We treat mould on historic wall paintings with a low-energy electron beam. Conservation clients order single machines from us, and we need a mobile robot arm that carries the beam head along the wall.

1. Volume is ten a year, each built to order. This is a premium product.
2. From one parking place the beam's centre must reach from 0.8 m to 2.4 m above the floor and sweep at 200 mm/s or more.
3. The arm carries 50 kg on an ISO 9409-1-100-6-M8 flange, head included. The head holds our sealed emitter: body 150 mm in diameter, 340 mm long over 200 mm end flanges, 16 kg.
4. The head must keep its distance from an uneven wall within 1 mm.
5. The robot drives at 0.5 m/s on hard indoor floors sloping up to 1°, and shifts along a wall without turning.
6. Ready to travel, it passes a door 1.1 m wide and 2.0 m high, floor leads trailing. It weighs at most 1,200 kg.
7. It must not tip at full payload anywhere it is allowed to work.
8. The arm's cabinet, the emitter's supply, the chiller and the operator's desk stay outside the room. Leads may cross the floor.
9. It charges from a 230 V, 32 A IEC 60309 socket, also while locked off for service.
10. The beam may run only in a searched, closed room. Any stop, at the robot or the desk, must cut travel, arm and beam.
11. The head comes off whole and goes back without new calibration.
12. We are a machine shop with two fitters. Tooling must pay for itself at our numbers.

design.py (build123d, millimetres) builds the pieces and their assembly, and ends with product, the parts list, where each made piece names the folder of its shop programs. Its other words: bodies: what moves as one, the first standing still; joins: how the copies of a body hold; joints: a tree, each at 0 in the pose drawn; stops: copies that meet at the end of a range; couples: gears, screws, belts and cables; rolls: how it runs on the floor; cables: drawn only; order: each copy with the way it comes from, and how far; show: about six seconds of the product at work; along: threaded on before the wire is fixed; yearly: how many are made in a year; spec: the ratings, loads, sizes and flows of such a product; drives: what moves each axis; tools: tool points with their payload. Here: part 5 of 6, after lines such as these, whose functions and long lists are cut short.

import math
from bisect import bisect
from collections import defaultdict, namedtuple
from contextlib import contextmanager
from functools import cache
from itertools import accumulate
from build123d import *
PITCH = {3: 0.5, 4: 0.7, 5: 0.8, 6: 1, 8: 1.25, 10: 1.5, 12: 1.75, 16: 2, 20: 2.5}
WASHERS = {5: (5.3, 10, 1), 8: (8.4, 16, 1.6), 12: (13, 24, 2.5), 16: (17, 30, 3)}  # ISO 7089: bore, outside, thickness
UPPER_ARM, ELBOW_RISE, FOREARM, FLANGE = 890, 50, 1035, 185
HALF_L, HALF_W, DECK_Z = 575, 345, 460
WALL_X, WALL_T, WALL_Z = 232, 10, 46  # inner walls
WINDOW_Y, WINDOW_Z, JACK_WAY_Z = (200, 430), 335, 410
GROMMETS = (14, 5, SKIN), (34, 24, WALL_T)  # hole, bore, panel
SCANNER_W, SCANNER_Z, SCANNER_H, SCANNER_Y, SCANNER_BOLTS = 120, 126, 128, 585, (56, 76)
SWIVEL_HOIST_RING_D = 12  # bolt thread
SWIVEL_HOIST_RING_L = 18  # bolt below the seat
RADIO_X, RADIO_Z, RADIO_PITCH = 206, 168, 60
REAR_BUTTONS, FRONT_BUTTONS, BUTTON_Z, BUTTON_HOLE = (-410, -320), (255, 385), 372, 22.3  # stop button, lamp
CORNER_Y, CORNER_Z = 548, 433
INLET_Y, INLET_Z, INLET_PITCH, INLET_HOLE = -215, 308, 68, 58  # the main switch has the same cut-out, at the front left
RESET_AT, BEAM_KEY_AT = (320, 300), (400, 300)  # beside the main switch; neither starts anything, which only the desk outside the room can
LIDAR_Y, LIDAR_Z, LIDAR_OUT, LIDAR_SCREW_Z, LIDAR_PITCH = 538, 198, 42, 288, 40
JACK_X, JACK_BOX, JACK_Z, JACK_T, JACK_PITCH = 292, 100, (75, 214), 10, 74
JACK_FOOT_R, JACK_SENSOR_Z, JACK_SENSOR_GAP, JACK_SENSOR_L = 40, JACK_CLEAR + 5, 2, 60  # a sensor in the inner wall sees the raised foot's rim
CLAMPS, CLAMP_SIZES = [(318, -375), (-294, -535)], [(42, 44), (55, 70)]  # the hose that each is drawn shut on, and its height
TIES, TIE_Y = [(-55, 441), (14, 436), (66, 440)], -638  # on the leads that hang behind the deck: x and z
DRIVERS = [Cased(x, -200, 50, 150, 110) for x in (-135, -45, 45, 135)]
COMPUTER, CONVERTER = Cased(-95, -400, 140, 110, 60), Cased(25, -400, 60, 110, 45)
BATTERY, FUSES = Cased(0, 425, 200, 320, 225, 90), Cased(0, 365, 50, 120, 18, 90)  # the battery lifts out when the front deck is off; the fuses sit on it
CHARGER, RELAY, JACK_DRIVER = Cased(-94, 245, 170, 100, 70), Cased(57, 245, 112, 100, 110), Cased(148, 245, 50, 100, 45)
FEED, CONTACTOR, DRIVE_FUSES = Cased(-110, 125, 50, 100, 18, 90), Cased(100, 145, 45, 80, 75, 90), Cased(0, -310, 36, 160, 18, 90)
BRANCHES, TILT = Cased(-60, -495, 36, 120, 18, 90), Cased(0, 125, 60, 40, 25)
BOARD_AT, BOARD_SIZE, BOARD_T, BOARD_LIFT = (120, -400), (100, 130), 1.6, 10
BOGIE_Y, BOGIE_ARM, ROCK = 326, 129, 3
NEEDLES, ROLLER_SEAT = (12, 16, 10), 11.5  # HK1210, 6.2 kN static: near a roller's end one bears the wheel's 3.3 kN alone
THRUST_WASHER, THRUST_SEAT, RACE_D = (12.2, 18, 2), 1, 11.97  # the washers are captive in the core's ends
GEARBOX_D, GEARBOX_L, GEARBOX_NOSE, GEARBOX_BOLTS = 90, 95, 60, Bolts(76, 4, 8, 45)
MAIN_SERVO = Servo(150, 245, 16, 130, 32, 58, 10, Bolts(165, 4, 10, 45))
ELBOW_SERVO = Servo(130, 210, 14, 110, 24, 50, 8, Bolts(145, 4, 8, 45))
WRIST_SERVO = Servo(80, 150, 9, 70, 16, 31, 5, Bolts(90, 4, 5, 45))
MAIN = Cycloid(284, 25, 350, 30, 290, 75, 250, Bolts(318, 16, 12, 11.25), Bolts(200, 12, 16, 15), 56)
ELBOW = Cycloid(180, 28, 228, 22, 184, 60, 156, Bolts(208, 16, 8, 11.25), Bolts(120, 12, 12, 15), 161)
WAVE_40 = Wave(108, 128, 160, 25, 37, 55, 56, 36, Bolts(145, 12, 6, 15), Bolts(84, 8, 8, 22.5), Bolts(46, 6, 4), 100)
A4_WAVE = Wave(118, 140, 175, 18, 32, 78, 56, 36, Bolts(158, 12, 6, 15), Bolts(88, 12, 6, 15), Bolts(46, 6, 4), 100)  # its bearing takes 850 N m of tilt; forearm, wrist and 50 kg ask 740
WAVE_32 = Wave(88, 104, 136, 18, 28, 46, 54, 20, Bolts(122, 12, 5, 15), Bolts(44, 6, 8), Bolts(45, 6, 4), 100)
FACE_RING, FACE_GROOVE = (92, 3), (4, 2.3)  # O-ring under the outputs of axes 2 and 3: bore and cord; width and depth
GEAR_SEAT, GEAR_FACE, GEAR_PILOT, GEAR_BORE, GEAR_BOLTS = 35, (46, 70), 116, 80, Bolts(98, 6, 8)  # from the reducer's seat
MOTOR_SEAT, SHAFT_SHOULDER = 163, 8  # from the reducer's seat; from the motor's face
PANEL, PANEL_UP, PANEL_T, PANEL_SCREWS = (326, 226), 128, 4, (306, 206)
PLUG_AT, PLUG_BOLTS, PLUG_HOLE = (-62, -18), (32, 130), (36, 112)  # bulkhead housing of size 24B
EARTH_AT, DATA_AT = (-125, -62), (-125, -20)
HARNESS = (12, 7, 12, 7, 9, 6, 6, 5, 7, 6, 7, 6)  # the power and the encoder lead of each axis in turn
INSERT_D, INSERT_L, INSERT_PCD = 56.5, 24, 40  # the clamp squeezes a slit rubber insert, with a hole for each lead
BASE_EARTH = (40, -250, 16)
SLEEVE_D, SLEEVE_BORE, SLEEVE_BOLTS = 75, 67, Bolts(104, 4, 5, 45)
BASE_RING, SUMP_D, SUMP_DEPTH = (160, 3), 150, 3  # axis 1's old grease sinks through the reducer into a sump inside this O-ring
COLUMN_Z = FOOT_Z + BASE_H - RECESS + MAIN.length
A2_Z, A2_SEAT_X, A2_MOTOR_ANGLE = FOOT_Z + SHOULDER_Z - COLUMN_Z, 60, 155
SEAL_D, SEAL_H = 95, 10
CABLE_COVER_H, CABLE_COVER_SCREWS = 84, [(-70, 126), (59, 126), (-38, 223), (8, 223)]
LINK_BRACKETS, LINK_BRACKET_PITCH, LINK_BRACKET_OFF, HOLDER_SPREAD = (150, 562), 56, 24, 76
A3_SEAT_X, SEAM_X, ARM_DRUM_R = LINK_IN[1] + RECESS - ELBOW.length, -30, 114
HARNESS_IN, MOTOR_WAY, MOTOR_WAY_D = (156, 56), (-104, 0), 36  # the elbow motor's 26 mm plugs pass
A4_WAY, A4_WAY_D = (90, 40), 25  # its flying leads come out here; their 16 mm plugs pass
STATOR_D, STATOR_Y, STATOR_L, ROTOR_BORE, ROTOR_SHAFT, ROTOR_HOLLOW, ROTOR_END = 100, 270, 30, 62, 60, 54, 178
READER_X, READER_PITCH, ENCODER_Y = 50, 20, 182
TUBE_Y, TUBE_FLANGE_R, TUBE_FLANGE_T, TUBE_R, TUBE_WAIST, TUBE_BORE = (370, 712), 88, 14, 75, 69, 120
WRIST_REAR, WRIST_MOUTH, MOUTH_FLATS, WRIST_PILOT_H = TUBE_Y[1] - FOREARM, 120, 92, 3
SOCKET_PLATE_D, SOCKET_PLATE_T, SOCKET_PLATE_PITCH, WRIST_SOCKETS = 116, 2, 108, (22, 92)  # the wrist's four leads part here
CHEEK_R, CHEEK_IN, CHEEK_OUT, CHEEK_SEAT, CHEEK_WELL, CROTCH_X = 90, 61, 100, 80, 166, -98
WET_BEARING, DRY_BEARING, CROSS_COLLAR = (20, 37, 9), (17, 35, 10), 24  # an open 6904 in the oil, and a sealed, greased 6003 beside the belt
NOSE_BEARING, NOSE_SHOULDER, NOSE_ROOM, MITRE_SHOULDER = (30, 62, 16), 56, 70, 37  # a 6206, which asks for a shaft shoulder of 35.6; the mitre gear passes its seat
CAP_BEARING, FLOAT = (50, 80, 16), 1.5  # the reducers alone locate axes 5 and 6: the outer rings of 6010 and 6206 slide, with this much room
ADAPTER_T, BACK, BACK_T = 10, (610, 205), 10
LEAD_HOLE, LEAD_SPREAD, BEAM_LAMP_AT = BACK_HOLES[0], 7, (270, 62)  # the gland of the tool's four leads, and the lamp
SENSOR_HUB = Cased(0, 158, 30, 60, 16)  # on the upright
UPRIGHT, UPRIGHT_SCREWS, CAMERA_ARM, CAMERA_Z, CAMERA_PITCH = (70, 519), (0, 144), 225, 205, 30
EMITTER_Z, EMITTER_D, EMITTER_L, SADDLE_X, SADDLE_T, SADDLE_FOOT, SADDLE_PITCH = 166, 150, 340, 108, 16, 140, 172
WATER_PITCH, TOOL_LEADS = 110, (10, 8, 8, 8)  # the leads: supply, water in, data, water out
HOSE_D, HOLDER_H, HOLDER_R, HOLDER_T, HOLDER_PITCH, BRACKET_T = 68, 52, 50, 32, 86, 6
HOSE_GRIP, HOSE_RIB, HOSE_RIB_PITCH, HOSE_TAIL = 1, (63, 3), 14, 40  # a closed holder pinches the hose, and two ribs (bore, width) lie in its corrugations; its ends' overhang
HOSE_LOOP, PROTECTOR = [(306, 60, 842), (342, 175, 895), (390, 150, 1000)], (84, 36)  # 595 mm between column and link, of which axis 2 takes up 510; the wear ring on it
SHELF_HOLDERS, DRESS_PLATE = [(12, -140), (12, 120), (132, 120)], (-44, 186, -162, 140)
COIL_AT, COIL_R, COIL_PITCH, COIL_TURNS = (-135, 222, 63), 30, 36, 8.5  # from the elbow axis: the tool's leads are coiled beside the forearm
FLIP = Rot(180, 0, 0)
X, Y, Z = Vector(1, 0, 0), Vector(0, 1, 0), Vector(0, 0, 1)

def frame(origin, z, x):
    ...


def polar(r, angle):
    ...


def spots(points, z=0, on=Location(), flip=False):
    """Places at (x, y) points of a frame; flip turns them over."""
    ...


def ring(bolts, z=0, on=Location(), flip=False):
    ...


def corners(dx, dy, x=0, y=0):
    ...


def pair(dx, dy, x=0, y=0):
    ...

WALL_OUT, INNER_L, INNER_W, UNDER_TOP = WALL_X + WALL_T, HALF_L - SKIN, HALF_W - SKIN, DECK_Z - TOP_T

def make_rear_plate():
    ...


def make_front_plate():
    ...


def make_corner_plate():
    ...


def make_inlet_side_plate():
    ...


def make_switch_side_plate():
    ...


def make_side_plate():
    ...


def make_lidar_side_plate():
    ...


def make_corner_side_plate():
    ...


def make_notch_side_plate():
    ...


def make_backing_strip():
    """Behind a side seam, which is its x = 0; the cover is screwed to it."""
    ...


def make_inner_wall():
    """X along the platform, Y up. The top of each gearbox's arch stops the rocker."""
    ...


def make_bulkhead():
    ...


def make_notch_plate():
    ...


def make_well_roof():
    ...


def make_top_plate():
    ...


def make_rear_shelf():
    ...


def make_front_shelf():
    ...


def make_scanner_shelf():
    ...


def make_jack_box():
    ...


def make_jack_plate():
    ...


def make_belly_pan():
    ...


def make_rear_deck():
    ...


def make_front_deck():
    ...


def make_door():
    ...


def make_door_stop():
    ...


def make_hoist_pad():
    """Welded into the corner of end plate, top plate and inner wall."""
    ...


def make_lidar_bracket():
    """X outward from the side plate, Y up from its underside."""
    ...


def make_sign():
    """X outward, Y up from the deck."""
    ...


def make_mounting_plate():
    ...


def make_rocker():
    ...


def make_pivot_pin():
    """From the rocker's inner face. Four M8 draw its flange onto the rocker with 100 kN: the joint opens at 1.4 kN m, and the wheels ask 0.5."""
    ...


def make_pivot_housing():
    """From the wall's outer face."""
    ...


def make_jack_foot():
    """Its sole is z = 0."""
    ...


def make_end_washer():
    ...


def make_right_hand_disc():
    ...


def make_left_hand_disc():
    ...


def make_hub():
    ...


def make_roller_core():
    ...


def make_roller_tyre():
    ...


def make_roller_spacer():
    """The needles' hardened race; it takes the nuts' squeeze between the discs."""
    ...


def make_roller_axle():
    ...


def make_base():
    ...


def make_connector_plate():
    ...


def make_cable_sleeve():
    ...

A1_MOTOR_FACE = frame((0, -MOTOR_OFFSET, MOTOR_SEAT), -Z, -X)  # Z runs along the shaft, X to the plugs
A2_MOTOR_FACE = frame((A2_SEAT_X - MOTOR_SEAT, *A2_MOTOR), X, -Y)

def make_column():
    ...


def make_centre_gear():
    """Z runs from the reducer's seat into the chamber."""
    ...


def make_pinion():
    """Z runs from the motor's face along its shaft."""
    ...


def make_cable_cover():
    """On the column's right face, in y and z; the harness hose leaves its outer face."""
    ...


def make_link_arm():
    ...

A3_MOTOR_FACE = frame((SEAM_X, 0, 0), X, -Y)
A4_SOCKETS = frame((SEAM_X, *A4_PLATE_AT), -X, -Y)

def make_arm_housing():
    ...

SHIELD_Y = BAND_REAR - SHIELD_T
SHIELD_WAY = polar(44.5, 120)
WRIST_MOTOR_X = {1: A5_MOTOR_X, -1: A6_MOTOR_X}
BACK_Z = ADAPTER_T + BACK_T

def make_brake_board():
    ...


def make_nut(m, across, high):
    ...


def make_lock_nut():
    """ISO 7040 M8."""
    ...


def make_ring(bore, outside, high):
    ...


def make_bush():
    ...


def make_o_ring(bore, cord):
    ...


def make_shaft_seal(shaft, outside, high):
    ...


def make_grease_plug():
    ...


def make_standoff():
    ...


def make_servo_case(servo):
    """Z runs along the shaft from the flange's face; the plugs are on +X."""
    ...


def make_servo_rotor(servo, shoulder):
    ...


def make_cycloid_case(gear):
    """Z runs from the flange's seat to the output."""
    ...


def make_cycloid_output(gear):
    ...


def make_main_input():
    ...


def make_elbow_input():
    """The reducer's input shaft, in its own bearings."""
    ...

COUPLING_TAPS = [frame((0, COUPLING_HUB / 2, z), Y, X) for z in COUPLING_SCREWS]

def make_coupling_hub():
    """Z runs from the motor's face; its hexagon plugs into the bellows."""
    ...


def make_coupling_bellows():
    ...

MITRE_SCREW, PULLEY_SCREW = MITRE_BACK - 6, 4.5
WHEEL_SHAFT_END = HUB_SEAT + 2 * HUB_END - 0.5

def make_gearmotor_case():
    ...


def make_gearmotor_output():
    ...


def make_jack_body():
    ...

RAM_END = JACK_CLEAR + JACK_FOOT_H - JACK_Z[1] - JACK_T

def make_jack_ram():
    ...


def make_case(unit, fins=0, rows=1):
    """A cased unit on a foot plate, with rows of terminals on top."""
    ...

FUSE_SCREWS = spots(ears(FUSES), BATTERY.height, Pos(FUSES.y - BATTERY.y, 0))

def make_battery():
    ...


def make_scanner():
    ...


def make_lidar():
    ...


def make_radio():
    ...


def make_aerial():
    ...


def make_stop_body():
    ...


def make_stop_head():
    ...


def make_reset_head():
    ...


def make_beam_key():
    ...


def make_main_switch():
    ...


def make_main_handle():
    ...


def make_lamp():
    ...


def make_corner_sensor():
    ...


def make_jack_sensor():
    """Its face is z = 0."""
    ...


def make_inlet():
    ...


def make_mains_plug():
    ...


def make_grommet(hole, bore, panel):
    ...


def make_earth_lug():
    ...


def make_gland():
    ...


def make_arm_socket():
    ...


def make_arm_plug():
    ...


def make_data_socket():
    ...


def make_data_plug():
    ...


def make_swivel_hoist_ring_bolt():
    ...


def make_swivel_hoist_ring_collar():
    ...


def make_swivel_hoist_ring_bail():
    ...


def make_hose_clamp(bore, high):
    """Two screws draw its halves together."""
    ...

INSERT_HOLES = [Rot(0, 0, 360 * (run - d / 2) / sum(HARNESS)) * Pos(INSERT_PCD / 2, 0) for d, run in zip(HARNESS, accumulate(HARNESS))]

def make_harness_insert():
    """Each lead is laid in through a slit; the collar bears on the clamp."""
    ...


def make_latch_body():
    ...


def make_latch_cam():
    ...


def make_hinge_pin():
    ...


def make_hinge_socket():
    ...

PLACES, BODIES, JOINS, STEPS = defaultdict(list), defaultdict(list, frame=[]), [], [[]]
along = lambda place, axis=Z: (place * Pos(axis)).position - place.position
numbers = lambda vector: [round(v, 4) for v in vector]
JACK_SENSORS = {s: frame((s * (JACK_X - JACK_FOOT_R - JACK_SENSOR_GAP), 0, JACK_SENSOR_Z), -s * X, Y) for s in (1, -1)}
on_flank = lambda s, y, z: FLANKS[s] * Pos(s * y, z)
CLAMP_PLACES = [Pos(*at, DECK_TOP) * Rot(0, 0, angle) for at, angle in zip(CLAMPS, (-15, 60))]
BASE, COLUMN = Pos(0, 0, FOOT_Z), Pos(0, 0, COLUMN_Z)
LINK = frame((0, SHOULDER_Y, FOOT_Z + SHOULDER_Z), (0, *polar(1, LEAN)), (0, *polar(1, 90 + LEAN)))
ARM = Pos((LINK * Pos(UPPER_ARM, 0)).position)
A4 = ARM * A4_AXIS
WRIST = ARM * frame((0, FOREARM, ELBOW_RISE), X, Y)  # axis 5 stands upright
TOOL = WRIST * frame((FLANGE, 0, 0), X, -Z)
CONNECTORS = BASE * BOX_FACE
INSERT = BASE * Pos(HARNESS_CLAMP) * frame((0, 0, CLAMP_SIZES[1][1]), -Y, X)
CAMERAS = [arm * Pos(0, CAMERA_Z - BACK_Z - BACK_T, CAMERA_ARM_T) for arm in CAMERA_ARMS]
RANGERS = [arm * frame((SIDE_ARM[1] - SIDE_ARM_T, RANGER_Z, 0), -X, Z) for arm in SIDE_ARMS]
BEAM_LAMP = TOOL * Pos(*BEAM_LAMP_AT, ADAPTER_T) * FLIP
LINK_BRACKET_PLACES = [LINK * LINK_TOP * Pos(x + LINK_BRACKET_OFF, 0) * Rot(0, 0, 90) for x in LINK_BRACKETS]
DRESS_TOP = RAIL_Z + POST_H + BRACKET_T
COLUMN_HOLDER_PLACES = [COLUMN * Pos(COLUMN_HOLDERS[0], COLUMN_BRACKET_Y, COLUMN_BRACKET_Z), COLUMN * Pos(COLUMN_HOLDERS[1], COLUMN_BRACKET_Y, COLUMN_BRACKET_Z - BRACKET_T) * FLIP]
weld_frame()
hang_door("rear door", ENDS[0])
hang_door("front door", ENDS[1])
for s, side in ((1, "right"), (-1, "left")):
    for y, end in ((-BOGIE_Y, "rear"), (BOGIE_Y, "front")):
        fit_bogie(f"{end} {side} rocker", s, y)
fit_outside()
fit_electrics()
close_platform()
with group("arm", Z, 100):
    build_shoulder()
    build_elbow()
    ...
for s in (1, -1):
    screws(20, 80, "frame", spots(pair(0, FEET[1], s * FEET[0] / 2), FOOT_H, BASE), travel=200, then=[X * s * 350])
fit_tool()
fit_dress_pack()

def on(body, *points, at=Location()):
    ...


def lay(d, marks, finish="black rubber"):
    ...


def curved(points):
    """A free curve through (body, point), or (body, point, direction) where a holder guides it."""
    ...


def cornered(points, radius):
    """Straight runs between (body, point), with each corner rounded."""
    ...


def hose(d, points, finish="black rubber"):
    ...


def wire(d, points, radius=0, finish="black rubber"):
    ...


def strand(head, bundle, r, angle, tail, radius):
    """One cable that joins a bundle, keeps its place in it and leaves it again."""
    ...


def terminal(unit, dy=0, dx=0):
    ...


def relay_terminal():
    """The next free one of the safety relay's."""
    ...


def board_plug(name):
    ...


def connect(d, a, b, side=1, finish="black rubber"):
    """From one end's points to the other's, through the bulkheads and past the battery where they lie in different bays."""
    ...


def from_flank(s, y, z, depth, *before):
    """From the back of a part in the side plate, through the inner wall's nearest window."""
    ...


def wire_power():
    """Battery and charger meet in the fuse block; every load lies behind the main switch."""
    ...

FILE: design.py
def wire_platform():
    for a, b in zip(DRIVERS, DRIVERS[1:]):
        connect(5, terminal(a, -60, 4), terminal(b, -60, -4), finish="violet rubber")
        connect(5, terminal(a, 50, 4), terminal(b, 50, -4), finish="yellow rubber")
    for k, driver in enumerate(DRIVERS):
        connect(5, board_plug(f"brakes {k + 1}"), terminal(driver, -42))
        s, bogie = (-1, 1)[k > 1], ("rear", "front")[k in (1, 2)]
        for n, dy in enumerate((-BOGIE_ARM, BOGIE_ARM)):
            y, x, rocker = (BOGIE_Y if bogie == "front" else -BOGIE_Y) + dy, driver.x + 12 * n - 6, f"{bogie} {'right' if s > 0 else 'left'} rocker"
            way, lane = -math.copysign(1, y), s * (10 + 11 * n + 22 * (bogie == "rear"))
            under = [] if abs(y) < BOGIE_Y else [(lane, y + way * 120, 160), (lane, way * -160, 160)]
            under += [(0.8 * x, 85, 125), (x, -86, 125)] if bogie == "front" else [(x, -86, 150)] if under else [(x, -86, 140)]
            wire(9, on(rocker, (s * 64, y + way * 16, 140), (s * 64, y + way * 50, 140)) + on("frame", *under, (x, -86, 350 + 12 * n)) + on("frame", (x, driver.y + 40 - 20 * n, 350 + 12 * n)) + terminal(driver, 40 - 20 * n, x - driver.x)[:1], finish="orange rubber")
    connect(5, terminal(COMPUTER, 40), terminal(DRIVERS[0], -60, -4), finish="violet rubber")
    connect(5, terminal(COMPUTER, 32), terminal(JACK_DRIVER, -30), finish="violet rubber")
    connect(9, terminal(CONVERTER, -15), terminal(BRANCHES, 0, 44))
    connect(6, terminal(BRANCHES, 0, -44), terminal(COMPUTER, -40))
    connect(6, terminal(BRANCHES, 0, 28), board_plug("supply"))
    connect(5, terminal(BRANCHES, 0, -16), relay_terminal())
    connect(7, terminal(BRANCHES, 0, 8), terminal(JACK_DRIVER, -12))
    connect(5, terminal(COMPUTER, -22), relay_terminal(), -1, "yellow rubber")
    connect(5, terminal(DRIVERS[3], 58), relay_terminal(), finish="yellow rubber")
    connect(5, terminal(TILT), relay_terminal(), finish="yellow rubber")
    for at in (RESET_AT, BEAM_KEY_AT):
        connect(5, from_flank(-1, *at, 44), relay_terminal(), -1, "yellow rubber")
    for dx, finish in ((-6, "black rubber"), (6, "yellow rubber")):  # coil and mirror contact
        connect(5, relay_terminal(), terminal(CONTACTOR, 0, dx), finish=finish)
    for plug in ("release 1", "release 2", "feedback"):
        connect(5, relay_terminal(), board_plug(plug), -1, "yellow rubber")
    connect(5, relay_terminal(), terminal(JACK_DRIVER), finish="yellow rubber")
    for s in (1, -1):
        for k, (buttons, lamps) in enumerate(((REAR_BUTTONS, "green lamps"), (FRONT_BUTTONS, "red lamps"))):
            connect(5, from_flank(s, s * buttons[0], BUTTON_Z, 44), relay_terminal(), s, "yellow rubber")
            connect(4, from_flank(s, s * buttons[1], BUTTON_Z, 30), board_plug(lamps), s)
            connect(4, from_flank(s, s * math.copysign(CORNER_Y, buttons[0]), CORNER_Z, 24), terminal(COMPUTER, 4 * s + 16 * k), s)
        y = -s * LIDAR_Y
        outside = on("frame", (s * (HALF_W + LIDAR_OUT - 12), y - s * 30, LIDAR_Z + 20), (s * (HALF_W + LIDAR_OUT - 12), y - s * 52, LIDAR_Z + 20), (s * (HALF_W + 30), y - s * 52, LIDAR_SCREW_Z), (s * (HALF_W + 30), y, LIDAR_SCREW_Z + 35))
        connect(5, from_flank(s, y, LIDAR_SCREW_Z + 35, 10, *outside), relay_terminal(), s)
        connect(5, on("frame", (s * RADIO_X, -HALF_L, RADIO_Z), (s * RADIO_X, -540, RADIO_Z), (s * 190, -535, 340)), terminal(COMPUTER, -30) if s > 0 else relay_terminal(), s)
        connect(5, on("frame", (0, 0, JACK_SENSOR_L), at=JACK_SENSORS[s]) + on("frame", (s * 60, 0, JACK_SENSOR_Z), (s * 60, 0, 330), (s * 30, 110, 350)), relay_terminal(), finish="yellow rubber")
        connect(6, on("frame", (52, s * (SCANNER_Y - 32), SCANNER_Z + 15), (90, s * (SCANNER_Y - 32), SCANNER_Z + 15), (90, s * 540, 350), *([(196, 540, 370)] if s > 0 else [])), relay_terminal(), finish="yellow rubber")
        wire(7, on("frame", (s * (JACK_X - 22), 0, 396), (s * 252, 0, JACK_WAY_Z - 5), (s * 180, 0, JACK_WAY_Z - 5), (100, 10 * s, 330), (110, 90, 300), (150, 150, 345 + 5 * s)) + terminal(JACK_DRIVER, 20 + 10 * s)[::-1])


def wire_arm():
    """Each motor has a power lead from the arm socket, which also carries its brake's pair, and an encoder lead from the data socket."""
    sockets = [on("frame", (*at, PANEL_T - back), (*at, -38), at=CONNECTORS) for at, back in ((PLUG_AT, 20), (DATA_AT, 14))]
    head = lambda k: sockets[k % 2] + on("frame", *((0, 0, z) for z in (38, INSERT_L / 2, -INSERT_L / 2, -40)), at=INSERT * INSERT_HOLES[k])
    lead = lambda k, bundle, r, angle, tail: lay(HARNESS[k], strand(head(k), bundle, r, angle, tail, 5 * HARNESS[k]), ("orange rubber", "green rubber")[k % 2])
    rise = on("frame", (0, -110, 570), (0, -75, 570), (0, 0, 570)) + on("column", (0, 0, COLUMN_Z + 156))
    shoulder = on("column", (A2_SEAT_X + 20, 20, COLUMN_Z + 156), (A2_SEAT_X + CABLE_COVER_H + 2, 20, COLUMN_Z + 156), (320, 20, COLUMN_Z + 156)) + on("link arm", (330, 95, 1020))
    link = on("link arm", (10, 335, -10), (10, 222, 0), (200, 222, 0), (450, 246, 0), (UPPER_ARM - 45, 246, 0), at=LINK)
    elbow = on("link arm", (316, -588, 1428), (338, -476, 1520)) + on("arm", (180, *HARNESS_IN), (88, *HARNESS_IN), at=ARM)
    lower, upper = cornered(rise, 60), cornered(rise + shoulder + link + elbow, 110)
    lay(34, [mark for mark in upper if mark[1].X > A2_SEAT_X])
    for k, side in enumerate((1, -1)):
        a1, a2 = [on("column", (MAIN_SERVO.side / 2 + 15, 20 * side, -55), (MAIN_SERVO.side / 2 + 15, 20 * side, 100 - MAIN_SERVO.length), at=COLUMN * face) for face in (A1_MOTOR_FACE, A2_MOTOR_FACE)]
        lead(k, lower, 22, 150 + 40 * k, on("column", (-115, -25 + 15 * k, 895)) + a1)
        lead(k + 2, lower, 22, 230 + 40 * k, on("column", (-150, 15 * k, 905), (-150, -75, 1020)) + a2)
    tails = []
    for side in (1, -1):
        tails.append(on("arm", (30, HARNESS_IN[0] - 10, 56), (20, 70, 60 * side), (30, -60, 55 * side), (25, MOTOR_WAY[0], 5 * side), (-55, MOTOR_WAY[0], 5 * side), at=ARM)
                     + on("arm", (ELBOW_SERVO.side / 2 + 15, -20 * side, -70), (ELBOW_SERVO.side / 2 + 15, -20 * side, 100 - ELBOW_SERVO.length), at=ARM * A3_MOTOR_FACE))
    stator, reader = [on("arm", (*at, y), (*at, HARNESS_IN[0] - 20), at=A4) for at, y in ((SHIELD_WAY, STATOR_Y - STATOR_L - 7), ((READER_X - 4, 0), SHIELD_Y - 12))]
    for d, s, start, finish in zip(HARNESS[6:], (-1, 1), (stator, reader), ("orange rubber", "green rubber")):
        socket, (y, z), out = ARM * A4_SOCKETS * Pos(0, s * WRIST_SOCKETS[0] / 2), A4_WAY, 90 - 10 * s
        tails.append(on("arm", (35, HARNESS_IN[0] - 10, 50), at=ARM) + on("arm", (0, 0, -65), (0, 0, -10), at=socket))
        wire(d, start + on("arm", (15, y, z - 5 * s), (SEAM_X - out, y, z - 5 * s), at=ARM) + on("arm", (0, 0, out), (0, 0, 48), at=socket), 4 * d, finish)
    for side, x in WRIST_MOTOR_X.items():
        for d, s in zip(HARNESS[8:], (1, -1)):
            end, plate, y, z = -side * (WRIST_SERVO.length + 4.5 - CHEEK_OUT), WRIST_REAR - WRIST_PILOT_H, -side * WRIST_SOCKETS[0] / 2, s * WRIST_SOCKETS[1] / 2
            tails.append(on("arm", (-6 * side, 6 * s, HARNESS_IN[0] - 8), (-6 * side, 6 * s, ROTOR_END - 4), at=A4) + on("forearm", (-6 * side, 6 * s, TUBE_Y[0] + 60), at=A4)
                         + on("forearm", (plate - 140, y, z), (plate - 48, y, z), at=WRIST))
            wire(d, on("forearm", (plate + 10, y, z), (x - 28, y, 49 * s), (x - 18, end, 49 * s), (x + 22, end, 49 * s), (x + 22, end, 25 * s), at=WRIST), 3 * d, "orange rubber" if s > 0 else "green rubber")
    for k, tail in enumerate(tails, 4):
        lead(k, upper, 10.5, 45 * k - 180, tail)


def through(body, place, way, height=HOLDER_H, aside=0):
    return [(body, (place * Pos(aside, s * way * 20, height)).position, along(place, Y) * way) for s in (-1, 1)]


def dress():
    """The tether comes from the arm's cabinet, the emitter's supply and chiller and the operator's desk, which stand outside the room and are left out."""
    lower, upper = [through("link arm", bracket * Pos(HOLDER_SPREAD, 0, BRACKET_T), -1) for bracket in LINK_BRACKET_PLACES]
    rear, front = [through("arm", ARM * Pos(*at, DRESS_TOP), 1) for at in SHELF_HOLDERS[:2]]
    (right, (right_d, right_h)), (left, (left_d, left_h)) = zip(CLAMP_PLACES, CLAMP_SIZES)
    outward = lambda at, *heights: [("frame", (CONNECTORS * Pos(*at, PANEL_T + z)).position, along(CONNECTORS)) for z in heights]
    tether = [(-440, -435, 470), (-600, -250, 280), (-730, -110, 142), (-895, -90, 50), (-1070, -272, 28), (-1127, -475, 28), (-981, -815, 28), (-765, -1190, 28), (-745, -1410, 28), (-810, -1563, 28)]
    start, end = on("column", (0, -HOSE_TAIL, HOLDER_H), at=COLUMN_HOLDER_PLACES[0]), on("arm", (0, HOSE_TAIL, HOLDER_H), at=ARM * Pos(*SHELF_HOLDERS[1], DRESS_TOP))
    slack = on("column", *HOSE_LOOP[:2]) + on("link arm", HOSE_LOOP[2])
    _, middle, way = curved(slack)[1]
    hose(PROTECTOR[0], [("column", middle + way.normalized() * (s * PROTECTOR[1] / 2)) for s in (-1, 1)])
    hose(HOSE_D, start + through("column", COLUMN_HOLDER_PLACES[0], 1) + slack + lower + upper + on("link arm", (350, -587, 1285))
         + on("arm", (312, -790, 1285), (228, -890, 1322), (138, -950, 1393), (52, -970, 1506), (13, -940, 1624), (10, -870, 1674)) + rear + front + end)
    hose(right_d, [(*start[0], -Y)] + on("column", (202, -300, 848))
         + on("frame", (94, -480, 753), (-47, -600, 647), (-146, -660, 533), (-129, -690, 435), (-31, -700, 388), (108, -690, 399), (230, -630, 465), (290, -510, 506)) + through("frame", right, 1, right_h))
    hose(left_d, through("frame", left, 1, left_h) + on("frame", *tether))
    hose(32, outward(PLUG_AT, 116) + on("frame", (-92, -545, 622), (-185, -584, 562)) + through("frame", left, 1, left_h)[:1])
    hose(12, outward(DATA_AT, 64) + on("frame", (-150, -480, 590), (-205, -560, 540)) + through("frame", left, 1, left_h + 18)[:1], "grey rubber")
    lug = on("frame", (*EARTH_AT, PANEL_T), (*EARTH_AT, -45), at=CONNECTORS) + on("frame", (0, -58, 4), (0, -20, 4), at=BASE * Pos(BASE_EARTH))
    lay(8, cornered(lug[::-1], 25) + curved(outward(EARTH_AT, 30) + on("frame", (-150, -470, 555), (-205, -560, 520)) + through("frame", left, 1, left_h - 18)[:1]), "grey rubber")
    sag = lambda dy, dz=0: through("frame", left, -1, left_h - 10 + dz, 15 - dy)[1:] + on("frame", *((x, y - dy, z + dz) for x, y, z in ((-165, -612, 478), (-63, -630, 442), (49, -630, 437), (176, -606, 472))), (262, -490, 484 + dy + dz))
    hose(12, sag(0) + through("frame", right, 1, right_h)[:1])  # the tool's four leads, drawn as one between tether and hose
    hose(14, sag(16) + on("frame", (362, -400, 484), (400, -290, 465), (480, -225, 390), (565, -195, 352), (598, -200, 320), (575, -212, 300)) + [("frame", (on_flank(1, INLET_Y, INLET_Z) * Pos(0, 0, 172)).position, -X)])
    for x, z in TIES:
        hose(3, [("frame", Vector(x, TIE_Y + polar(18, 90 * k)[0], z + polar(18, 90 * k)[1]), Vector(0, *polar(1, 90 * k + 90))) for k in range(5)], "grey rubber")
    # Three leads run unbroken from the tether's far end: Ethernet to the computer, the stop lead from the safety relay and the interlock lead to it. Their loop hangs above the lidar's plane.
    loop = [(373, -260, 480), (461, -190, 405), (522, -182, 325), (538, -145, 285), (510, -100, 312), (420, -70, 400), (330, -42, 428), (285, -10, 420)]
    ethernet, stop, interlock = on("frame", (60, -30, 360), (60, -110, 360)) + terminal(COMPUTER, 24)[::-1], *(on("frame", (x, 30, 355)) + relay_terminal()[::-1] for x in (80, 60))
    for d, dy, dz, (y, z), inside, finish in ((7, 14, 11, (-8, 0), ethernet, "blue rubber"), (8, 8, -9, (7.5, -1), stop, "black rubber"), (10, 4, 10, (0, 6.5), interlock, "black rubber")):
        way_in = [("frame", Vector(x, y, JACK_WAY_Z + z), -X) for x in (WALL_OUT + 4, WALL_X - 6)]
        outside = on("frame", *tether[::-1], at=Pos(dy - 8, 0, dz)) + through("frame", left, -1, left_h - 10 + dz, 15 - dy)[:1] + sag(dy, dz) + through("frame", right, 1, right_h + dz, dy - 8) + on("frame", *loop, at=Pos(0, y + 6, 1.5 * z))
        lay(d, curved(outside + way_in) + cornered([way_in[1][:2], *on("frame", (155, y, JACK_WAY_Z + z)), *inside], 4 * d)[1:], finish)


def wire_tool():
    """The four leads leave the hose as one retractile coil, which gives 1 m for the wrist's three axes and draws it back through the guide ring."""
    x, y, z = COIL_AT
    mouth, rise = Vector(*SHELF_HOLDERS[1], DRESS_TOP + HOLDER_H) + Y * HOSE_TAIL, COIL_PITCH / (2 * math.pi)
    face, top = EMITTER_L / 2 + 20, BACK_Z + BACK_T + SENSOR_HUB.height + 12
    water = lambda s: [(250, s * 20, 59), (250, s * WATER_PITCH / 2, EMITTER_Z), (face, s * WATER_PITCH / 2, EMITTER_Z)]
    ends = [[(250, 0, 59), (250, 0, EMITTER_Z), (face, 0, EMITTER_Z)], water(-1), [(60, 0, 59), (60, SENSOR_HUB.y - 40, 110), (0, SENSOR_HUB.y - 14, 110), (0, SENSOR_HUB.y - 14, top)], water(1)]
    for k, (d, last, finish) in enumerate(zip(TOOL_LEADS, ends, ("black rubber", "blue rubber", "black rubber", "blue rubber"))):
        (dx, dz), start = polar(LEAD_SPREAD, 180 + 90 * k), y + COIL_PITCH * k / len(TOOL_LEADS)
        turns = [(*polar(COIL_R, 180 + 90 * n), start + COIL_PITCH * n / 4) for n in range(round(4 * COIL_TURNS) + 1)]
        coil = [("arm", (ARM * Pos(x + u, ahead, z + v)).position, Vector(-v, rise, u)) for u, v, ahead in turns]
        drop = on("arm", mouth + (dx, 0, dz), (mouth.X + dx, start - 25, mouth.Z + dz), (x - COIL_R, start - 25, mouth.Z - 45 + dz), (x - COIL_R, start, z), at=ARM)
        run = [coil[-1][:2], *on("forearm", (x + COIL_R, coil[-1][1].Y + 16, 1585 + dz), (dx - 79, -15, 1585 + dz), (dx - 79, 50, 1585 + dz), (dx - 125, 200, 1560 + dz), (dx - 150, 400, 1500 + dz))]
        run += on("tool", (LEAD_HOLE[0] - dx, dz, -70), (LEAD_HOLE[0] - dx, dz, 59), *last, at=TOOL)
        lay(d, cornered(drop, 3 * d)[:-1] + coil + cornered(run, 3 * d)[1:], finish)
    wire(5, on("tool", (0, 0, -30), (0, 0, -110), at=BEAM_LAMP) + on("tool", (face + 20, 30, 130), (face - 20, 30, 130), at=TOOL))
    hub = lambda dx, dy: on("tool", (dx, SENSOR_HUB.y + dy, top), (dx, SENSOR_HUB.y + dy, 82), at=TOOL)
    for s, camera, ranger in zip((1, -1), CAMERAS, RANGERS):
        wire(5, hub(0, 8 + 8 * s) + on("tool", *([] if s > 0 else [(20, 110, 82), (20, -150, 82)]), at=TOOL) + on("tool", (0, -100, 18), (0, -24, 18), at=camera), 15)
        wire(5, hub(4 * s, -6) + on("tool", (s * 200, 115, 60), at=TOOL) + on("tool", (0, -110, 11), (0, -22, 11), at=ranger), 15)


wire_power()
wire_platform()
wire_arm()
dress()
wire_tool()

# ---------------------------------------------------------------- parts list

YELLOW, ORANGE, BLACK = "#e8a80c paint", "#f0590f paint", "#1c1c1e paint"
S235, S355, ALU, SHEET_ALU, STEEL = "mild steel S235", "structural steel S355", "aluminium 6061-T6", "aluminium 5052-H32", "steel C45"
MADE = {
    (S235, YELLOW): ["Rear plate", "Front plate", "Inlet side plate", "Lidar side plate", "Side plate", "Bulkhead", "Notch plate", "Well roof", "Top plate", "Rear shelf", "Front shelf",
                     "Switch side plate", "Corner side plate", "Notch side plate", "Backing strip", "Corner plate", "Jack box", "Jack plate", "Door", "Door stop", "Lidar bracket", "Hoist pad"],
    (S355, YELLOW): ["Inner wall"],
    (S355, BLACK): ["Rocker"],
    (S355, "zinc steel"): ["Tool adapter"],
    (S235, "light grey paint"): ["Scanner shelf"],
    (S235, BLACK): ["Belly pan", "Mounting plate"],
    (S235, ORANGE): ["Link lid"],
    (S235, "zinc steel"): ["Link bracket", "Column bracket", "Motor plate", "Socket plate", "Elbow socket plate"],
    ("stainless steel 304", "stainless steel"): ["Rear deck", "Front deck", "Connector plate"],
    (STEEL, "steel"): ["Pivot pin", "Pivot housing", "End washer", "Jack foot", "Hub", "Roller core", "Cable sleeve", "Rotor shaft", "Trunnion", "Cross shaft", "Mitre shaft", "Tool flange", "Centring ring"],
    ("bearing steel 100Cr6", "steel"): ["Roller spacer"],
    (STEEL, ORANGE): ["Forearm flange"],
    ("alloy steel 42CrMo4", "steel"): ["Centre gear", "Pinion", "Roller axle"],
    (ALU, "aluminium"): ["Right-hand disc", "Left-hand disc", "End shield", "Bearing cap", "Back plate", "Upright", "Saddle", "Saddle cap", "Dress plate", "Post"],
    (ALU, ORANGE): ["Band"],
    (SHEET_ALU, "aluminium"): ["Camera arm", "Side arm"],
    (S235, "#66605f paint"): ["Sign"],
    ("TPU", "#c49274 rubber"): ["Roller tyre"],
    ("cast iron", BLACK): ["Base"],
    ("cast iron", ORANGE): ["Column"],
    ("aluminium A356", ORANGE): ["Link arm", "Arm housing", "Forearm tube", "Wrist housing", "Wrist body", "A5 cover", "A6 cover"],  # delivered by the foundry in the T6 temper
    ("PA12", ORANGE): ["Motor cover"],
    ("PA12", "black plastic"): ["Cable cover", "Holder base", "Holder cap", "Guide ring", "Harness guide", "Wrist sleeve"],
    ("FR4", "green plastic"): ["Brake board"],
}


def thread(place, m, depth, male=False, pitch=None):
    return {"male": male, "d": m, "pitch": pitch or PITCH[m], "from": numbers(place.position), "to": numbers((place * Pos(0, 0, -depth)).position)}


def tapped(places, m, depth):
    return [thread(place, m, depth) for place in places]


def bought(name, material, finish, grams, threads=(), **more):
    return {"bought": name, "material": material, "finish": finish, "grams": grams, **({"threads": list(threads)} if threads else {}), **more}


HOIST_RING = "swivel hoist ring M12, 1 t"
MAIN_MOTOR = "AC servo motor 150 mm, 400 V, 5.5 kW, 22 N m, 6000 rpm, with 24 V brake, absolute encoder and shaft seal"
ELBOW_MOTOR = "AC servo motor 130 mm, 400 V, 3.3 kW, 12 N m, 6000 rpm, with 24 V brake, absolute encoder and shaft seal"
WRIST_MOTOR = "AC servo motor 80 mm, 400 V, 1 kW, 3.2 N m, 6000 rpm, with 24 V brake, absolute encoder and flying leads"
A4_MOTOR = "frameless torque motor 100 x 30, bore 62, 400 V, 4.3 N m, 4500 rpm"
GEARMOTOR = "servo gearmotor 48 V 400 W, planetary 50 to 1, 57 N m, with 24 V brake and 1024-line encoder"
MAIN_REDUCER = "hollow cycloidal reducer, 56 to 1, 3600 N m, bore 80, with main bearings and seals"
ELBOW_REDUCER = "cycloidal reducer, 161 to 1, 1600 N m, with main bearings, seals and keyed input shaft"
A4_REDUCER = "strain wave reducer, hollow unit 40, 100 to 1, 265 N m, sealed and oil-filled, 5600 rpm, on crossed rollers for 850 N m of tilt"
WRIST_REDUCER = "strain wave reducer, flat hollow unit 40, 100 to 1, 265 N m, sealed and oil-filled, 5600 rpm, on crossed rollers"
FLANGE_REDUCER = "strain wave reducer, flat hollow unit 32, 100 to 1, 137 N m, sealed and oil-filled, 7000 rpm, on crossed rollers"
MITRE = "zerol mitre gear module 2.5, 20 teeth, hardened and ground, bore 16 with keyway"
COUPLING = "plug-in bellows coupling 60 N m, for 0.2 mm of offset, bores 24 with keyway"
JACK = "electric jack actuator 24 V, 6 kN, self-locking, holds 15 kN, with a load switch set to 0.5 kN"
STOP, BRAKE = "emergency stop switch, latching mushroom head, short body, two NC contacts 24 V", "spring-applied ring brake 5 N m, 24 V, bore 60"
ISOLATOR, RESET, BEAM_KEY = "battery isolator switch 60 V 150 A, lockable handle, two early-break auxiliary contacts", "push button switch 22 mm, blue, one NO contact 24 V", "key switch 22 mm, two NO contacts 24 V"
LATCH, HINGE, ENCODER = "quarter-turn cam lock 22 mm with flush escutcheon", "weld-on lift-off hinge 40 mm", "magnetic encoder ring and reader 80, bore 60, absolute 18 bit, with battery-backed 16 bit turn counter"
MAINS = "IEC 60309 set 230 V 32 A: panel inlet, and coupler whose lid latches on it"
CONNECTOR = "heavy-duty connector set size 24B, 500 V, modules of 6 x 70 A, 3 x 40 A and 20 x 16 A, and earth: bulkhead housing, hood and locking levers"
DATA_CONNECTOR = "screened round signal connector set M23, 26 poles: panel socket and plug"
M22 = [thread(Location(), 22, 14, True, 1.5)]
BEARINGS = {"6904": WET_BEARING, "6003": DRY_BEARING, "6206": NOSE_BEARING, "6010": CAP_BEARING, "6812": (60, 78, 10)}
IN_OIL = ("6904", "6206")
BOUGHT = {
    "Main motor case": bought(MAIN_MOTOR, "aluminium", BLACK, 16000),
    "Main motor rotor": bought(MAIN_MOTOR, "steel", "steel", 5000, tapped([Pos(0, 0, MAIN_SERVO.reach)], 10, 24)),
    "Elbow motor case": bought(ELBOW_MOTOR, "aluminium", BLACK, 9000),
    "Elbow motor rotor": bought(ELBOW_MOTOR, "steel", "steel", 3000),
    "Wrist motor case": bought(WRIST_MOTOR, "aluminium", BLACK, 2800),
    "Wrist motor rotor": bought(WRIST_MOTOR, "steel", "steel", 700),
    "Axis 4 stator": bought(A4_MOTOR, "laminated silicon steel", "copper", 850),
    "Axis 4 rotor": bought(A4_MOTOR, "steel ring with neodymium magnets", "nickel", 320),
    "Brake body": bought(BRAKE, "steel", "blackened steel", 550),
    "Brake disc": bought(BRAKE, "steel", "steel", 90),
    "Encoder ring": bought(ENCODER, "stainless steel", "steel", 160),
    "Encoder reader": bought(ENCODER, "aluminium", "black plastic", 20),
    "Main reducer case": bought(MAIN_REDUCER, "alloy steel", ORANGE, 24000),
    "Main reducer output": bought(MAIN_REDUCER, "alloy steel", "steel", 20000, tapped(ring(MAIN.output_bolts, MAIN.length), 16, 32)),
    "Main reducer input": bought(MAIN_REDUCER, "alloy steel", "steel", 1900, tapped(ring(GEAR_BOLTS, -GEAR_SEAT, flip=True), 8, 20)),
    "Elbow reducer case": bought(ELBOW_REDUCER, "alloy steel", ORANGE, 10000),
    "Elbow reducer output": bought(ELBOW_REDUCER, "alloy steel", "steel", 6800, tapped(ring(ELBOW.output_bolts, ELBOW.length), 12, 24)),
    "Elbow reducer input": bought(ELBOW_REDUCER, "alloy steel", "steel", 950),
    "Coupling hub": bought("motor hub of a " + COUPLING, "steel", "steel", 280, tapped(COUPLING_TAPS[:1], 5, 10)),
    "Coupling bellows": bought("bellows half of a " + COUPLING, "stainless steel", "steel", 480, tapped(COUPLING_TAPS[1:], 5, 10)),
    "Axis 4 reducer case": bought(A4_REDUCER, "alloy steel", "grey steel", 5600),
    "Axis 4 reducer output": bought(A4_REDUCER, "bearing steel", "steel", 1050, tapped(ring(A4_WAVE.output_bolts, flip=True), 6, A4_WAVE.near - 6)),
    "Axis 4 reducer input": bought(A4_REDUCER, "alloy steel", "steel", 700, tapped(ring(A4_WAVE.input_bolts, A4_WAVE.length), 4, 9)),
    "Wrist reducer case": bought(WRIST_REDUCER, "alloy steel", "grey steel", 2900),
    "Wrist reducer output": bought(WRIST_REDUCER, "bearing steel", "steel", 1250, tapped(ring(WAVE_40.output_bolts, flip=True), 8, WAVE_40.near - 6)),
    "Wrist reducer input": bought(WRIST_REDUCER, "alloy steel", "steel", 370, tapped(ring(WAVE_40.input_bolts, WAVE_40.length), 4, 9)),
    "Flange reducer case": bought(FLANGE_REDUCER, "alloy steel", ORANGE, 1700),
    "Flange reducer output": bought(FLANGE_REDUCER, "bearing steel", "steel", 600, tapped(ring(WAVE_32.output_bolts, flip=True), 8, WAVE_32.near - 6)),
    "Flange reducer input": bought(FLANGE_REDUCER, "alloy steel", "steel", 350, tapped(ring(WAVE_32.input_bolts, WAVE_32.length), 4, 9)),
    "Mitre gear": bought("right-hand " + MITRE, "alloy steel", "blackened steel", 220, tapped([frame((0, 20, MITRE_SCREW), Y, X)], 5, 12)),
    "Left-hand mitre gear": bought("left-hand " + MITRE, "alloy steel", "blackened steel", 220, tapped([frame((0, 20, MITRE_SCREW), Y, X)], 5, 12)),
    "Shim": bought("shim ring DIN 988 16 x 22 x 0.5, chosen for the backlash", "spring steel", "steel", 0.7),
    "Small pulley": bought("timing pulley HTD 5M, 30 teeth, 15 mm belt, one flange, bore 16, keyway", "aluminium", "aluminium", 90, tapped([frame((0, 16.5, PULLEY_SCREW), Y, X)], 5, 8.5)),
    "Cross pulley": bought("timing pulley HTD 5M, 28 teeth, 15 mm belt, one flange, bore 16, keyway", "aluminium", "aluminium", 75, tapped([frame((0, 16.5, PULLEY_SCREW), Y, X)], 5, 8.5)),
    "Large pulley": bought("timing pulley HTD 5M, 40 teeth, 15 mm belt, one flange, face mounted", "aluminium", "aluminium", 70),
    "A5 belt": bought("timing belt HTD 5M, 15 wide, endless, 525 long", "rubber", "black rubber", 27, flexible=True),
    "A6 belt": bought("timing belt HTD 5M, 15 wide, endless, 670 long", "rubber", "black rubber", 34, flexible=True),
    "Gearmotor case": bought(GEARMOTOR, "steel", BLACK, 5600, tapped(ring(GEARBOX_BOLTS), 8, 18)),
    "Gearmotor output": bought(GEARMOTOR, "steel", "steel", 1100, tapped([Pos(0, 0, WHEEL_SHAFT_END)], 10, 24)),
    "Jack body": bought(JACK, "aluminium", "aluminium", 4200),
    "Jack ram": bought(JACK, "steel", "chrome", 1300, tapped([Pos(0, 0, RAM_END) * FLIP], 8, 20)),
    "Wheel driver": bought("two-channel servo driver 48 V, 2 x 10 A, 20 A peak, CAN, safe torque off", "aluminium", "black anodised", 900),
    "Computer": bought("fanless motion computer 24 V 25 W, CAN and Ethernet", "aluminium", "aluminium", 1100),
    "Converter": bought("DC/DC converter 48 V to 24 V, 30 A", "aluminium", "aluminium", 650),
    "Battery": bought("LiFePO4 battery 48 V 50 Ah with protection board and thermistor", "steel", "#2a4f8f paint", 26000, tapped(FUSE_SCREWS, 5, 8)),
    "Fuse block": bought("battery fuse block 58 V with minus bar: a 100 A fuse for the main switch and a 20 A fuse for the charger", "PBT", "black plastic", 260),
    "Feed block": bought("covered stud block 58 V 200 A, plus and minus, with one branch fused at 20 A", "PBT", "black plastic", 240),
    "Drive fuses": bought("fuse block 58 V with plus and minus busbars for 200 A, M8 feed studs and four 25 A fuses", "PBT", "black plastic", 320),
    "Branch fuses": bought("fuse block 32 V with minus bar: 20 A, 5 A and two 3 A fuses", "PBT", "black plastic", 140),
    "Charger": bought("battery charger 230 V to 48 V, 15 A, with mains fuse and earth stud", "aluminium", "aluminium", 1800),
    "Contactor": bought("DC contactor 48 V 200 A, 24 V coil, with mirror contact", "PBT", "grey plastic", 450),
    "Safety relay": bought("modular configurable safety relay 24 V, 48 inputs, monitored and delayed reset, eight two-channel outputs", "PBT", "yellow plastic", 780),
    "Tilt sensor": bought("two-axis safety tilt sensor 24 V 1 W, two-channel output", "aluminium", "aluminium", 160),
    "Jack sensor": bought("inductive safety sensor M12 x 1, 24 V 1 W, 4 mm, two-channel output", "stainless steel", "steel", 40, [thread(FLIP, 12, JACK_SENSOR_L - 15, True, 1)]),

    "Jack driver": bought("two-channel DC motor driver 24 V, 2 x 8 A, with safe enable input", "aluminium", "black anodised", 250),
    "Scanner": bought("safety laser scanner 24 V 6 W, 270 degrees", "aluminium", "#3a2a2c plastic", 900, tapped(spots(corners(*SCANNER_BOLTS), flip=True), 5, 10)),
    "Lidar": bought("safety 2D lidar 24 V 4 W, 270 degrees, protective field 4 m, two-channel output", "aluminium", "#3f7fb8 paint", 250, tapped(spots(pair(0, LIDAR_PITCH), flip=True), 4, 8)),
    "Radio": bought("radio remote receiver 24 V 2 W, with two-channel safety stop output", "ABS", "#e8a80c plastic", 120, [*tapped(spots(pair(0, RADIO_PITCH), flip=True), 4, 9), thread(frame((0, 51, 13), Y, X), 6.3, 8, False, 0.7)]),
    "Aerial": bought("SMA whip aerial 115 mm", "TPU", "black plastic", 12, [thread(Location(), 6.3, 7, True, 0.7)]),
    "Stop button": bought(STOP, "PA6", "black plastic", 42, M22),
    "Stop button head": bought(STOP, "PA6", "red plastic", 14),
    "Main switch": bought(ISOLATOR, "PA6", "yellow plastic", 320),
    "Main switch handle": bought(ISOLATOR, "PA6", "red plastic", 45),
    "Reset button": bought(RESET, "PA6", "black plastic", 36, M22),
    "Reset button head": bought(RESET, "PA6", "blue plastic", 3),
    "Beam key switch": bought(BEAM_KEY, "PA6", "black plastic", 42, M22),
    "Beam key": bought(BEAM_KEY, "brass", "nickel", 32),
    "Beam lamp": bought("signal lamp 22 mm, 50 mm dome, amber, 24 V 1 W", "PC", "#d89010 plastic", 50, M22),
    "Green lamp": bought("signal lamp 22 mm, 50 mm dome, green, 24 V 1 W", "PC", "#12805a plastic", 50, M22),
    "Red lamp": bought("signal lamp 22 mm, 50 mm dome, red, 24 V 1 W", "PC", "#b0202a plastic", 50, M22),
    "Corner sensor": bought("ultrasonic sensor M12, 24 V 1 W", "stainless steel", "steel", 45, [thread(Location(), 12, 24, True, 1)]),
    "Mains inlet": bought(MAINS, "PA6", "#d8c8a0 plastic", 220),
    "Mains plug": bought(MAINS, "PA6", "#2c4fa8 plastic", 300),
    "Grommet": bought("cable grommet for a 14 mm hole, bore 5", "rubber EPDM", "black rubber", 1),
    "Large grommet": bought("cable grommet for a 34 mm hole, bore 24", "rubber EPDM", "black rubber", 9),
    "Earth lug": bought("ring terminal M5 for earth wires to 16 mm2", "copper", "tin", 2),
    "Lock washer": bought("serrated lock washer DIN 6798 A 5.3", "spring steel", "zinc steel", 0.25),
    "Cable gland": bought("cable gland M22 x 1.5, for cables of 7 to 13 mm", "brass", "nickel", 45, [thread(Location(), 22, 10, True, 1.5)]),
    "Arm socket": bought(CONNECTOR, "aluminium", "light grey paint", 380),
    "Arm plug": bought(CONNECTOR, "aluminium", "light grey paint", 600),
    "Data socket": bought(DATA_CONNECTOR, "zinc", "nickel", 70, M22),
    "Data plug": bought(DATA_CONNECTOR, "zinc", "nickel", 120),
    "Wrist socket": bought("keyed panel socket M12, rear mounted, 630 V power or signal insert", "brass", "nickel", 20, [thread(Pos(0, 0, 14), 12, 14, True, 1)]),
    "Wrist plug": bought("keyed cable plug M12, 630 V power or signal insert", "TPU", "black plastic", 22, [thread(Pos(0, 0, 14), 12, 7, False, 1)]),
    "Tool gland": bought("cable gland M32 x 1.5, long thread, with a four-hole seal", "brass", "nickel", 130, [thread(Location(), 32, 18, True, 1.5)]),
    "Gland nut": bought("panel nut M32 x 1.5", "brass", "nickel", 13, [thread(Pos(0, 0, 5), 32, 5, False, 1.5)]),
    "Hoist ring bolt": bought(HOIST_RING, "alloy steel", "blackened steel", 59, [thread(Location(), SWIVEL_HOIST_RING_D, SWIVEL_HOIST_RING_L, True)]),
    "Hoist ring collar": bought(HOIST_RING, "alloy steel", "#f06a20 paint", 62),
    "Hoist ring": bought(HOIST_RING, "alloy steel", "#f06a20 paint", 206),
    "Hose clamp": bought("two-screw pipe clamp 40 to 46 mm with M8 stud", "stainless steel", "stainless steel", 150, [thread(Location(), 8, 14, True)]),
    "Tether clamp": bought("two-screw pipe clamp 53 to 58 mm with M8 stud", "stainless steel", "stainless steel", 210, [thread(Location(), 8, 14, True)]),
    "Harness insert": bought("slit multi-hole strain-relief insert, size M63, twelve holes of 5 to 12 mm", "rubber EPDM", "black rubber", 62),
    "Latch body": bought(LATCH, "zinc", "chrome", 90, [thread(Location(), 22, 8, True, 1.5)]),
    "Latch cam": bought(LATCH, "steel", "zinc steel", 40),
    "Hinge pin": bought(HINGE, "mild steel S235", YELLOW, 25),
    "Hinge socket": bought(HINGE, "mild steel S235", YELLOW, 20),
    "Emitter": bought("sealed electron-beam emitter 120 kV with titanium foil window, its high-voltage cascade in the same earthed, water-cooled case; 230 V 1 kW, two-channel enable", "stainless steel", "stainless steel", 16000),
    "Camera": bought("GigE inspection camera with ring light and right-angle mirror head, 24 V 5 W", "aluminium", "black anodised", 290, tapped(spots(pair(CAMERA_PITCH, 0), flip=True), 4, 8)),
    "Distance sensor": bought("laser distance sensor 24 V 1 W", "aluminium", "grey plastic", 90, tapped(spots(pair(CAMERA_PITCH, 0), flip=True), 4, 8)),
    "Sensor hub": bought("five-port Ethernet switch with power over Ethernet, 24 V", "aluminium", "aluminium", 110),
    "Needle bearing": bought("drawn cup needle roller bearing HK1210, 12 x 16 x 10, greased", "bearing steel", "steel", 4.6),
    "Thrust washer": bought("bronze thrust washer 12.2 x 18 x 2", "phosphor bronze", "bronze", 2.4),
    "Bush": bought("flanged sintered bronze bush 35 x 41 x 25", "sintered bronze", "bronze", 85),
    "Shaft seal": bought("radial shaft seal 75 x 95 x 10, NBR", "rubber NBR", "black rubber", 40),
    "Cross shaft seal": bought("radial shaft seal 18 x 30 x 7, FKM", "rubber FKM", "black rubber", 5),
    "Bonded seal": bought("bonded seal M8, 8.7 x 14 x 1", "steel", "zinc steel", 0.7),
    "Trunnion O-ring": {"bought": "ORING 100x2"},
    "Nose O-ring": {"bought": "ORING 104x2"},
    "Mitre shaft O-ring": {"bought": "ORING 27x3"},
    "Main reducer O-ring": {"bought": "ORING 279x3"},
    "Main motor O-ring": {"bought": "ORING 126.8x2"},
    "Elbow reducer O-ring": {"bought": "ORING 175x3"},
    "Output O-ring": {"bought": "ORING 92x3"},
    "Base O-ring": {"bought": "ORING 160x3"},
    "Sleeve O-ring": {"bought": "ORING 72x2"},
    "Grease plug": bought("screw plug M10 x 1.5, hexagon socket, with sealing ring", "steel", "zinc steel", 7, [thread(Location(), 10, 8, True)]),
    "Oil plug": bought("magnetic screw plug M10 x 1.5, hexagon socket, with sealing ring", "steel", "zinc steel", 7, [thread(Location(), 10, 8, True)]),
    "Standoff": bought("hexagon standoff M3 x 10, male and female", "brass", "brass", 2, [thread(Location(), 3, 5, True), thread(Pos(0, 0, BOARD_LIFT), 3, 7)]),
    "Panel nut": bought("panel nut M22 x 1.5", "brass", "nickel", 8, [thread(Pos(0, 0, 3.5), 22, 3.5, False, 1.5)]),
    "Sensor nut": bought("panel nut M12 x 1", "brass", "nickel", 4, [thread(Pos(0, 0, 4), 12, 4, False, 1)]),
    "Key": bought("parallel key DIN 6885 A 5 x 5 x 16", "steel", "steel", 3),
    "Axle nut": {"bought": "ISO7040 M8"},
    "Nut M6": {"bought": "ISO4032 M6"},
    "Set screw": {"bought": "ISO4026 M5x8"},
    "Dowel": {"bought": "ISO2338 8x20"},
    "Long dowel": {"bought": "ISO2338 8x30"},
    "Hub dowel": {"bought": "ISO2338 8x50"},
    **{f"Washer M{m}": bought(f"hardened washer ISO 7089 {m}, 300 HV", "steel", "zinc steel", round(0.00617 * (outside ** 2 - bore ** 2) * t, 1)) for m, (bore, outside, t) in WASHERS.items()},
    **{f"Bearing {size} {side}": bought(f"ball bearing {size}" + "-2RS, sealed and greased for life" * (size not in IN_OIL), "bearing steel", "steel", round(0.003 * (d[1] ** 2 - d[0] ** 2) * d[2] * share))
       for size, d in BEARINGS.items() for side, share in (("inner", 0.5), ("outer", 1))},
    **{piece: {"bought": ("ISO7380 " if piece.startswith("Button") else "ISO4762 ") + piece.split()[-1]} for piece in PLACES if piece.startswith(("Screw M", "Button screw M"))},
}


def placed(piece, shape):
    return [place * shape for place in PLACES[piece]]


if __name__ == "__main__":
    assembly = Compound(children=[
        *placed("Inner wall", make_inner_wall()),  # Inner wall
        *placed("Bulkhead", make_bulkhead()),  # Bulkhead
        *placed("Rear shelf", make_rear_shelf()),  # Rear shelf
        *placed("Front shelf", make_front_shelf()),  # Front shelf
        *placed("Top plate", make_top_plate()),  # Top plate
        *placed("Jack plate", make_jack_plate()),  # Jack plate
        *placed("Jack box", make_jack_box()),  # Jack box
        *placed("Notch plate", make_notch_plate()),  # Notch plate
        *placed("Well roof", make_well_roof()),  # Well roof
        *placed("Backing strip", make_backing_strip()),  # Backing strip
        *placed("Notch side plate", make_notch_side_plate()),  # Notch side plate
        *placed("Corner side plate", make_corner_side_plate()),  # Corner side plate
        *placed("Lidar side plate", make_lidar_side_plate()),  # Lidar side plate
        *placed("Side plate", make_side_plate()),  # Side plate
        *placed("Inlet side plate", make_inlet_side_plate()),  # Inlet side plate
        *placed("Switch side plate", make_switch_side_plate()),  # Switch side plate
        *placed("Rear plate", make_rear_plate()),  # Rear plate
        *placed("Scanner shelf", make_scanner_shelf()),  # Scanner shelf
        *placed("Door stop", make_door_stop()),  # Door stop
        *placed("Hoist pad", make_hoist_pad()),  # Hoist pad
        *placed("Corner plate", make_corner_plate()),  # Corner plate
        *placed("Front plate", make_front_plate()),  # Front plate
        *placed("Door", make_door()),  # Door
        *placed("Hinge pin", make_hinge_pin()),  # Hinge pin
        *placed("Hinge socket", make_hinge_socket()),  # Hinge socket
        *placed("Latch body", make_latch_body()),  # Latch body
        *placed("Panel nut", make_nut(22, 27, 3.5)),  # Panel nut
        *placed("Latch cam", make_latch_cam()),  # Latch cam
        *placed("Pivot housing", make_pivot_housing()),  # Pivot housing
        *placed("Bush", make_bush()),  # Bush
        *placed("Rocker", make_rocker()),  # Rocker
        *placed("Gearmotor case", make_gearmotor_case()),  # Gearmotor case
        *placed("Gearmotor output", make_gearmotor_output()),  # Gearmotor output
        *placed("Pivot pin", make_pivot_pin()),  # Pivot pin
        *placed("End washer", make_end_washer()),  # End washer
        *placed("Hub", make_hub()),  # Hub
        *placed("Right-hand disc", make_right_hand_disc()),  # Right-hand disc
        *placed("Roller core", make_roller_core()),  # Roller core
        *placed("Roller tyre", make_roller_tyre()),  # Roller tyre
        *placed("Roller spacer", make_roller_spacer()),  # Roller spacer
        *placed("Needle bearing", make_ring(*NEEDLES)),  # Needle bearing
        *placed("Thrust washer", make_ring(*THRUST_WASHER)),  # Thrust washer
        *placed("Roller axle", make_roller_axle()),  # Roller axle
        *placed("Axle nut", make_lock_nut()),  # Axle nut
        *placed("Left-hand disc", make_left_hand_disc()),  # Left-hand disc
        *placed("Stop button", make_stop_body()),  # Stop button
        *placed("Stop button head", make_stop_head()),  # Stop button head
        *placed("Main switch", make_main_switch()),  # Main switch
        *placed("Main switch handle", make_main_handle()),  # Main switch handle
        *placed("Reset button", make_stop_body()),  # Reset button
        *placed("Reset button head", make_reset_head()),  # Reset button head
        *placed("Beam key switch", make_stop_body()),  # Beam key switch
        *placed("Beam key", make_beam_key()),  # Beam key
        *placed("Green lamp", make_lamp()),  # Green lamp
        *placed("Corner sensor", make_corner_sensor()),  # Corner sensor
        *placed("Sensor nut", make_nut(12, 17, 4)),  # Sensor nut
        *placed("Jack sensor", make_jack_sensor()),  # Jack sensor
        *placed("Red lamp", make_lamp()),  # Red lamp
        *placed("Grommet", make_grommet(*GROMMETS[0])),  # Grommet
        *placed("Large grommet", make_grommet(*GROMMETS[1])),  # Large grommet
        *placed("Lidar bracket", make_lidar_bracket()),  # Lidar bracket
        *placed("Lidar", make_lidar()),  # Lidar
        *placed("Jack body", make_jack_body()),  # Jack body
        *placed("Jack ram", make_jack_ram()),  # Jack ram
        *placed("Jack foot", make_jack_foot()),  # Jack foot
        *placed("Radio", make_radio()),  # Radio
        *placed("Aerial", make_aerial()),  # Aerial
        *placed("Mains inlet", make_inlet()),  # Mains inlet
        *placed("Mains plug", make_mains_plug()),  # Mains plug
        *placed("Scanner", make_scanner()),  # Scanner
        *placed("Hoist ring bolt", make_swivel_hoist_ring_bolt()),  # Hoist ring bolt
        *placed("Hoist ring collar", make_swivel_hoist_ring_collar()),  # Hoist ring collar
        *placed("Hoist ring", make_swivel_hoist_ring_bail()),  # Hoist ring
        *placed("Wheel driver", make_case(DRIVERS[0], 9)),  # Wheel driver
        *placed("Computer", make_case(COMPUTER, 4)),  # Computer
        *placed("Converter", make_case(CONVERTER, 3)),  # Converter
        *placed("Battery", make_battery()),  # Battery
        *placed("Charger", make_case(CHARGER, 5)),  # Charger
        *placed("Contactor", make_case(CONTACTOR)),  # Contactor
        *placed("Safety relay", make_case(RELAY, rows=6)),  # Safety relay
        *placed("Jack driver", make_case(JACK_DRIVER, 3)),  # Jack driver
        *placed("Fuse block", make_case(FUSES)),  # Fuse block
        *placed("Feed block", make_case(FEED, rows=2)),  # Feed block
        *placed("Drive fuses", make_case(DRIVE_FUSES)),  # Drive fuses
        *placed("Branch fuses", make_case(BRANCHES)),  # Branch fuses
        *placed("Tilt sensor", make_case(TILT)),  # Tilt sensor
        *placed("Lock washer", make_ring(5.3, 10, 0.6)),  # Lock washer
        *placed("Earth lug", make_earth_lug()),  # Earth lug
        *placed("Standoff", make_standoff()),  # Standoff
        *placed("Brake board", make_brake_board()),  # Brake board
        *placed("Belly pan", make_belly_pan()),  # Belly pan
        *placed("Rear deck", make_rear_deck()),  # Rear deck
        *placed("Cable gland", make_gland()),  # Cable gland
        *placed("Front deck", make_front_deck()),  # Front deck
        *placed("Mounting plate", make_mounting_plate()),  # Mounting plate
        *placed("Hose clamp", make_hose_clamp(*CLAMP_SIZES[0])),  # Hose clamp
        *placed("Tether clamp", make_hose_clamp(*CLAMP_SIZES[1])),  # Tether clamp
        *placed("Harness insert", make_harness_insert()),  # Harness insert
        *placed("Sign", make_sign()),  # Sign
        *placed("Column", make_column()),  # Column
        *placed("Shaft seal", make_shaft_seal(SLEEVE_D, SEAL_D, SEAL_H)),  # Shaft seal
        *placed("Main reducer case", make_cycloid_case(MAIN)),  # Main reducer case
        *placed("Main reducer output", make_cycloid_output(MAIN)),  # Main reducer output
        *placed("Main reducer input", make_main_input()),  # Main reducer input
        *placed("Main reducer O-ring", make_o_ring(MAIN.spigot - 5, 3)),  # Main reducer O-ring
        *placed("Centre gear", make_centre_gear()),  # Centre gear
        *placed("Main motor case", make_servo_case(MAIN_SERVO)),  # Main motor case
        *placed("Main motor rotor", make_servo_rotor(MAIN_SERVO, SHAFT_SHOULDER)),  # Main motor rotor
        *placed("Main motor O-ring", make_o_ring(MAIN_SERVO.spigot - 3.2, 2)),  # Main motor O-ring
        *placed("Pinion", make_pinion()),  # Pinion
        *placed("Grease plug", make_grease_plug()),  # Grease plug
        *placed("Base", make_base()),  # Base
        *placed("Output O-ring", make_o_ring(*FACE_RING)),  # Output O-ring
        *placed("Base O-ring", make_o_ring(*BASE_RING)),  # Base O-ring
        *placed("Cable sleeve", make_cable_sleeve()),  # Cable sleeve
        *placed("Sleeve O-ring", make_o_ring(72, 2)),  # Sleeve O-ring
        *placed("Connector plate", make_connector_plate()),  # Connector plate
        *placed("Arm socket", make_arm_socket()),  # Arm socket
        *placed("Arm plug", make_arm_plug()),  # Arm plug
        *placed("Data socket", make_data_socket()),  # Data socket
        *placed("Data plug", make_data_plug()),  # Data plug
        *placed("Cable cover", make_cable_cover()),  # Cable cover
        *placed("Link arm", make_link_arm()),  # Link arm
        *placed("Arm housing", make_arm_housing()),  # Arm housing
        *placed("Elbow reducer case", make_cycloid_case(ELBOW)),  # Elbow reducer case
        *placed("Elbow reducer output", make_cycloid_output(ELBOW)),  # Elbow reducer output
        *placed("Elbow reducer input", make_elbow_input()),  # Elbow reducer input
        *placed("Elbow reducer O-ring", make_o_ring(ELBOW.spigot - 5, 3)),  # Elbow reducer O-ring
        *placed("Elbow motor case", make_servo_case(ELBOW_SERVO)),  # Elbow motor case
        *placed("Elbow motor rotor", make_servo_rotor(ELBOW_SERVO, SHAFT_SHOULDER)),  # Elbow motor rotor
        *placed("Coupling hub", make_coupling_hub()),  # Coupling hub
        *placed("Coupling bellows", make_coupling_bellows()),  # Coupling bellows
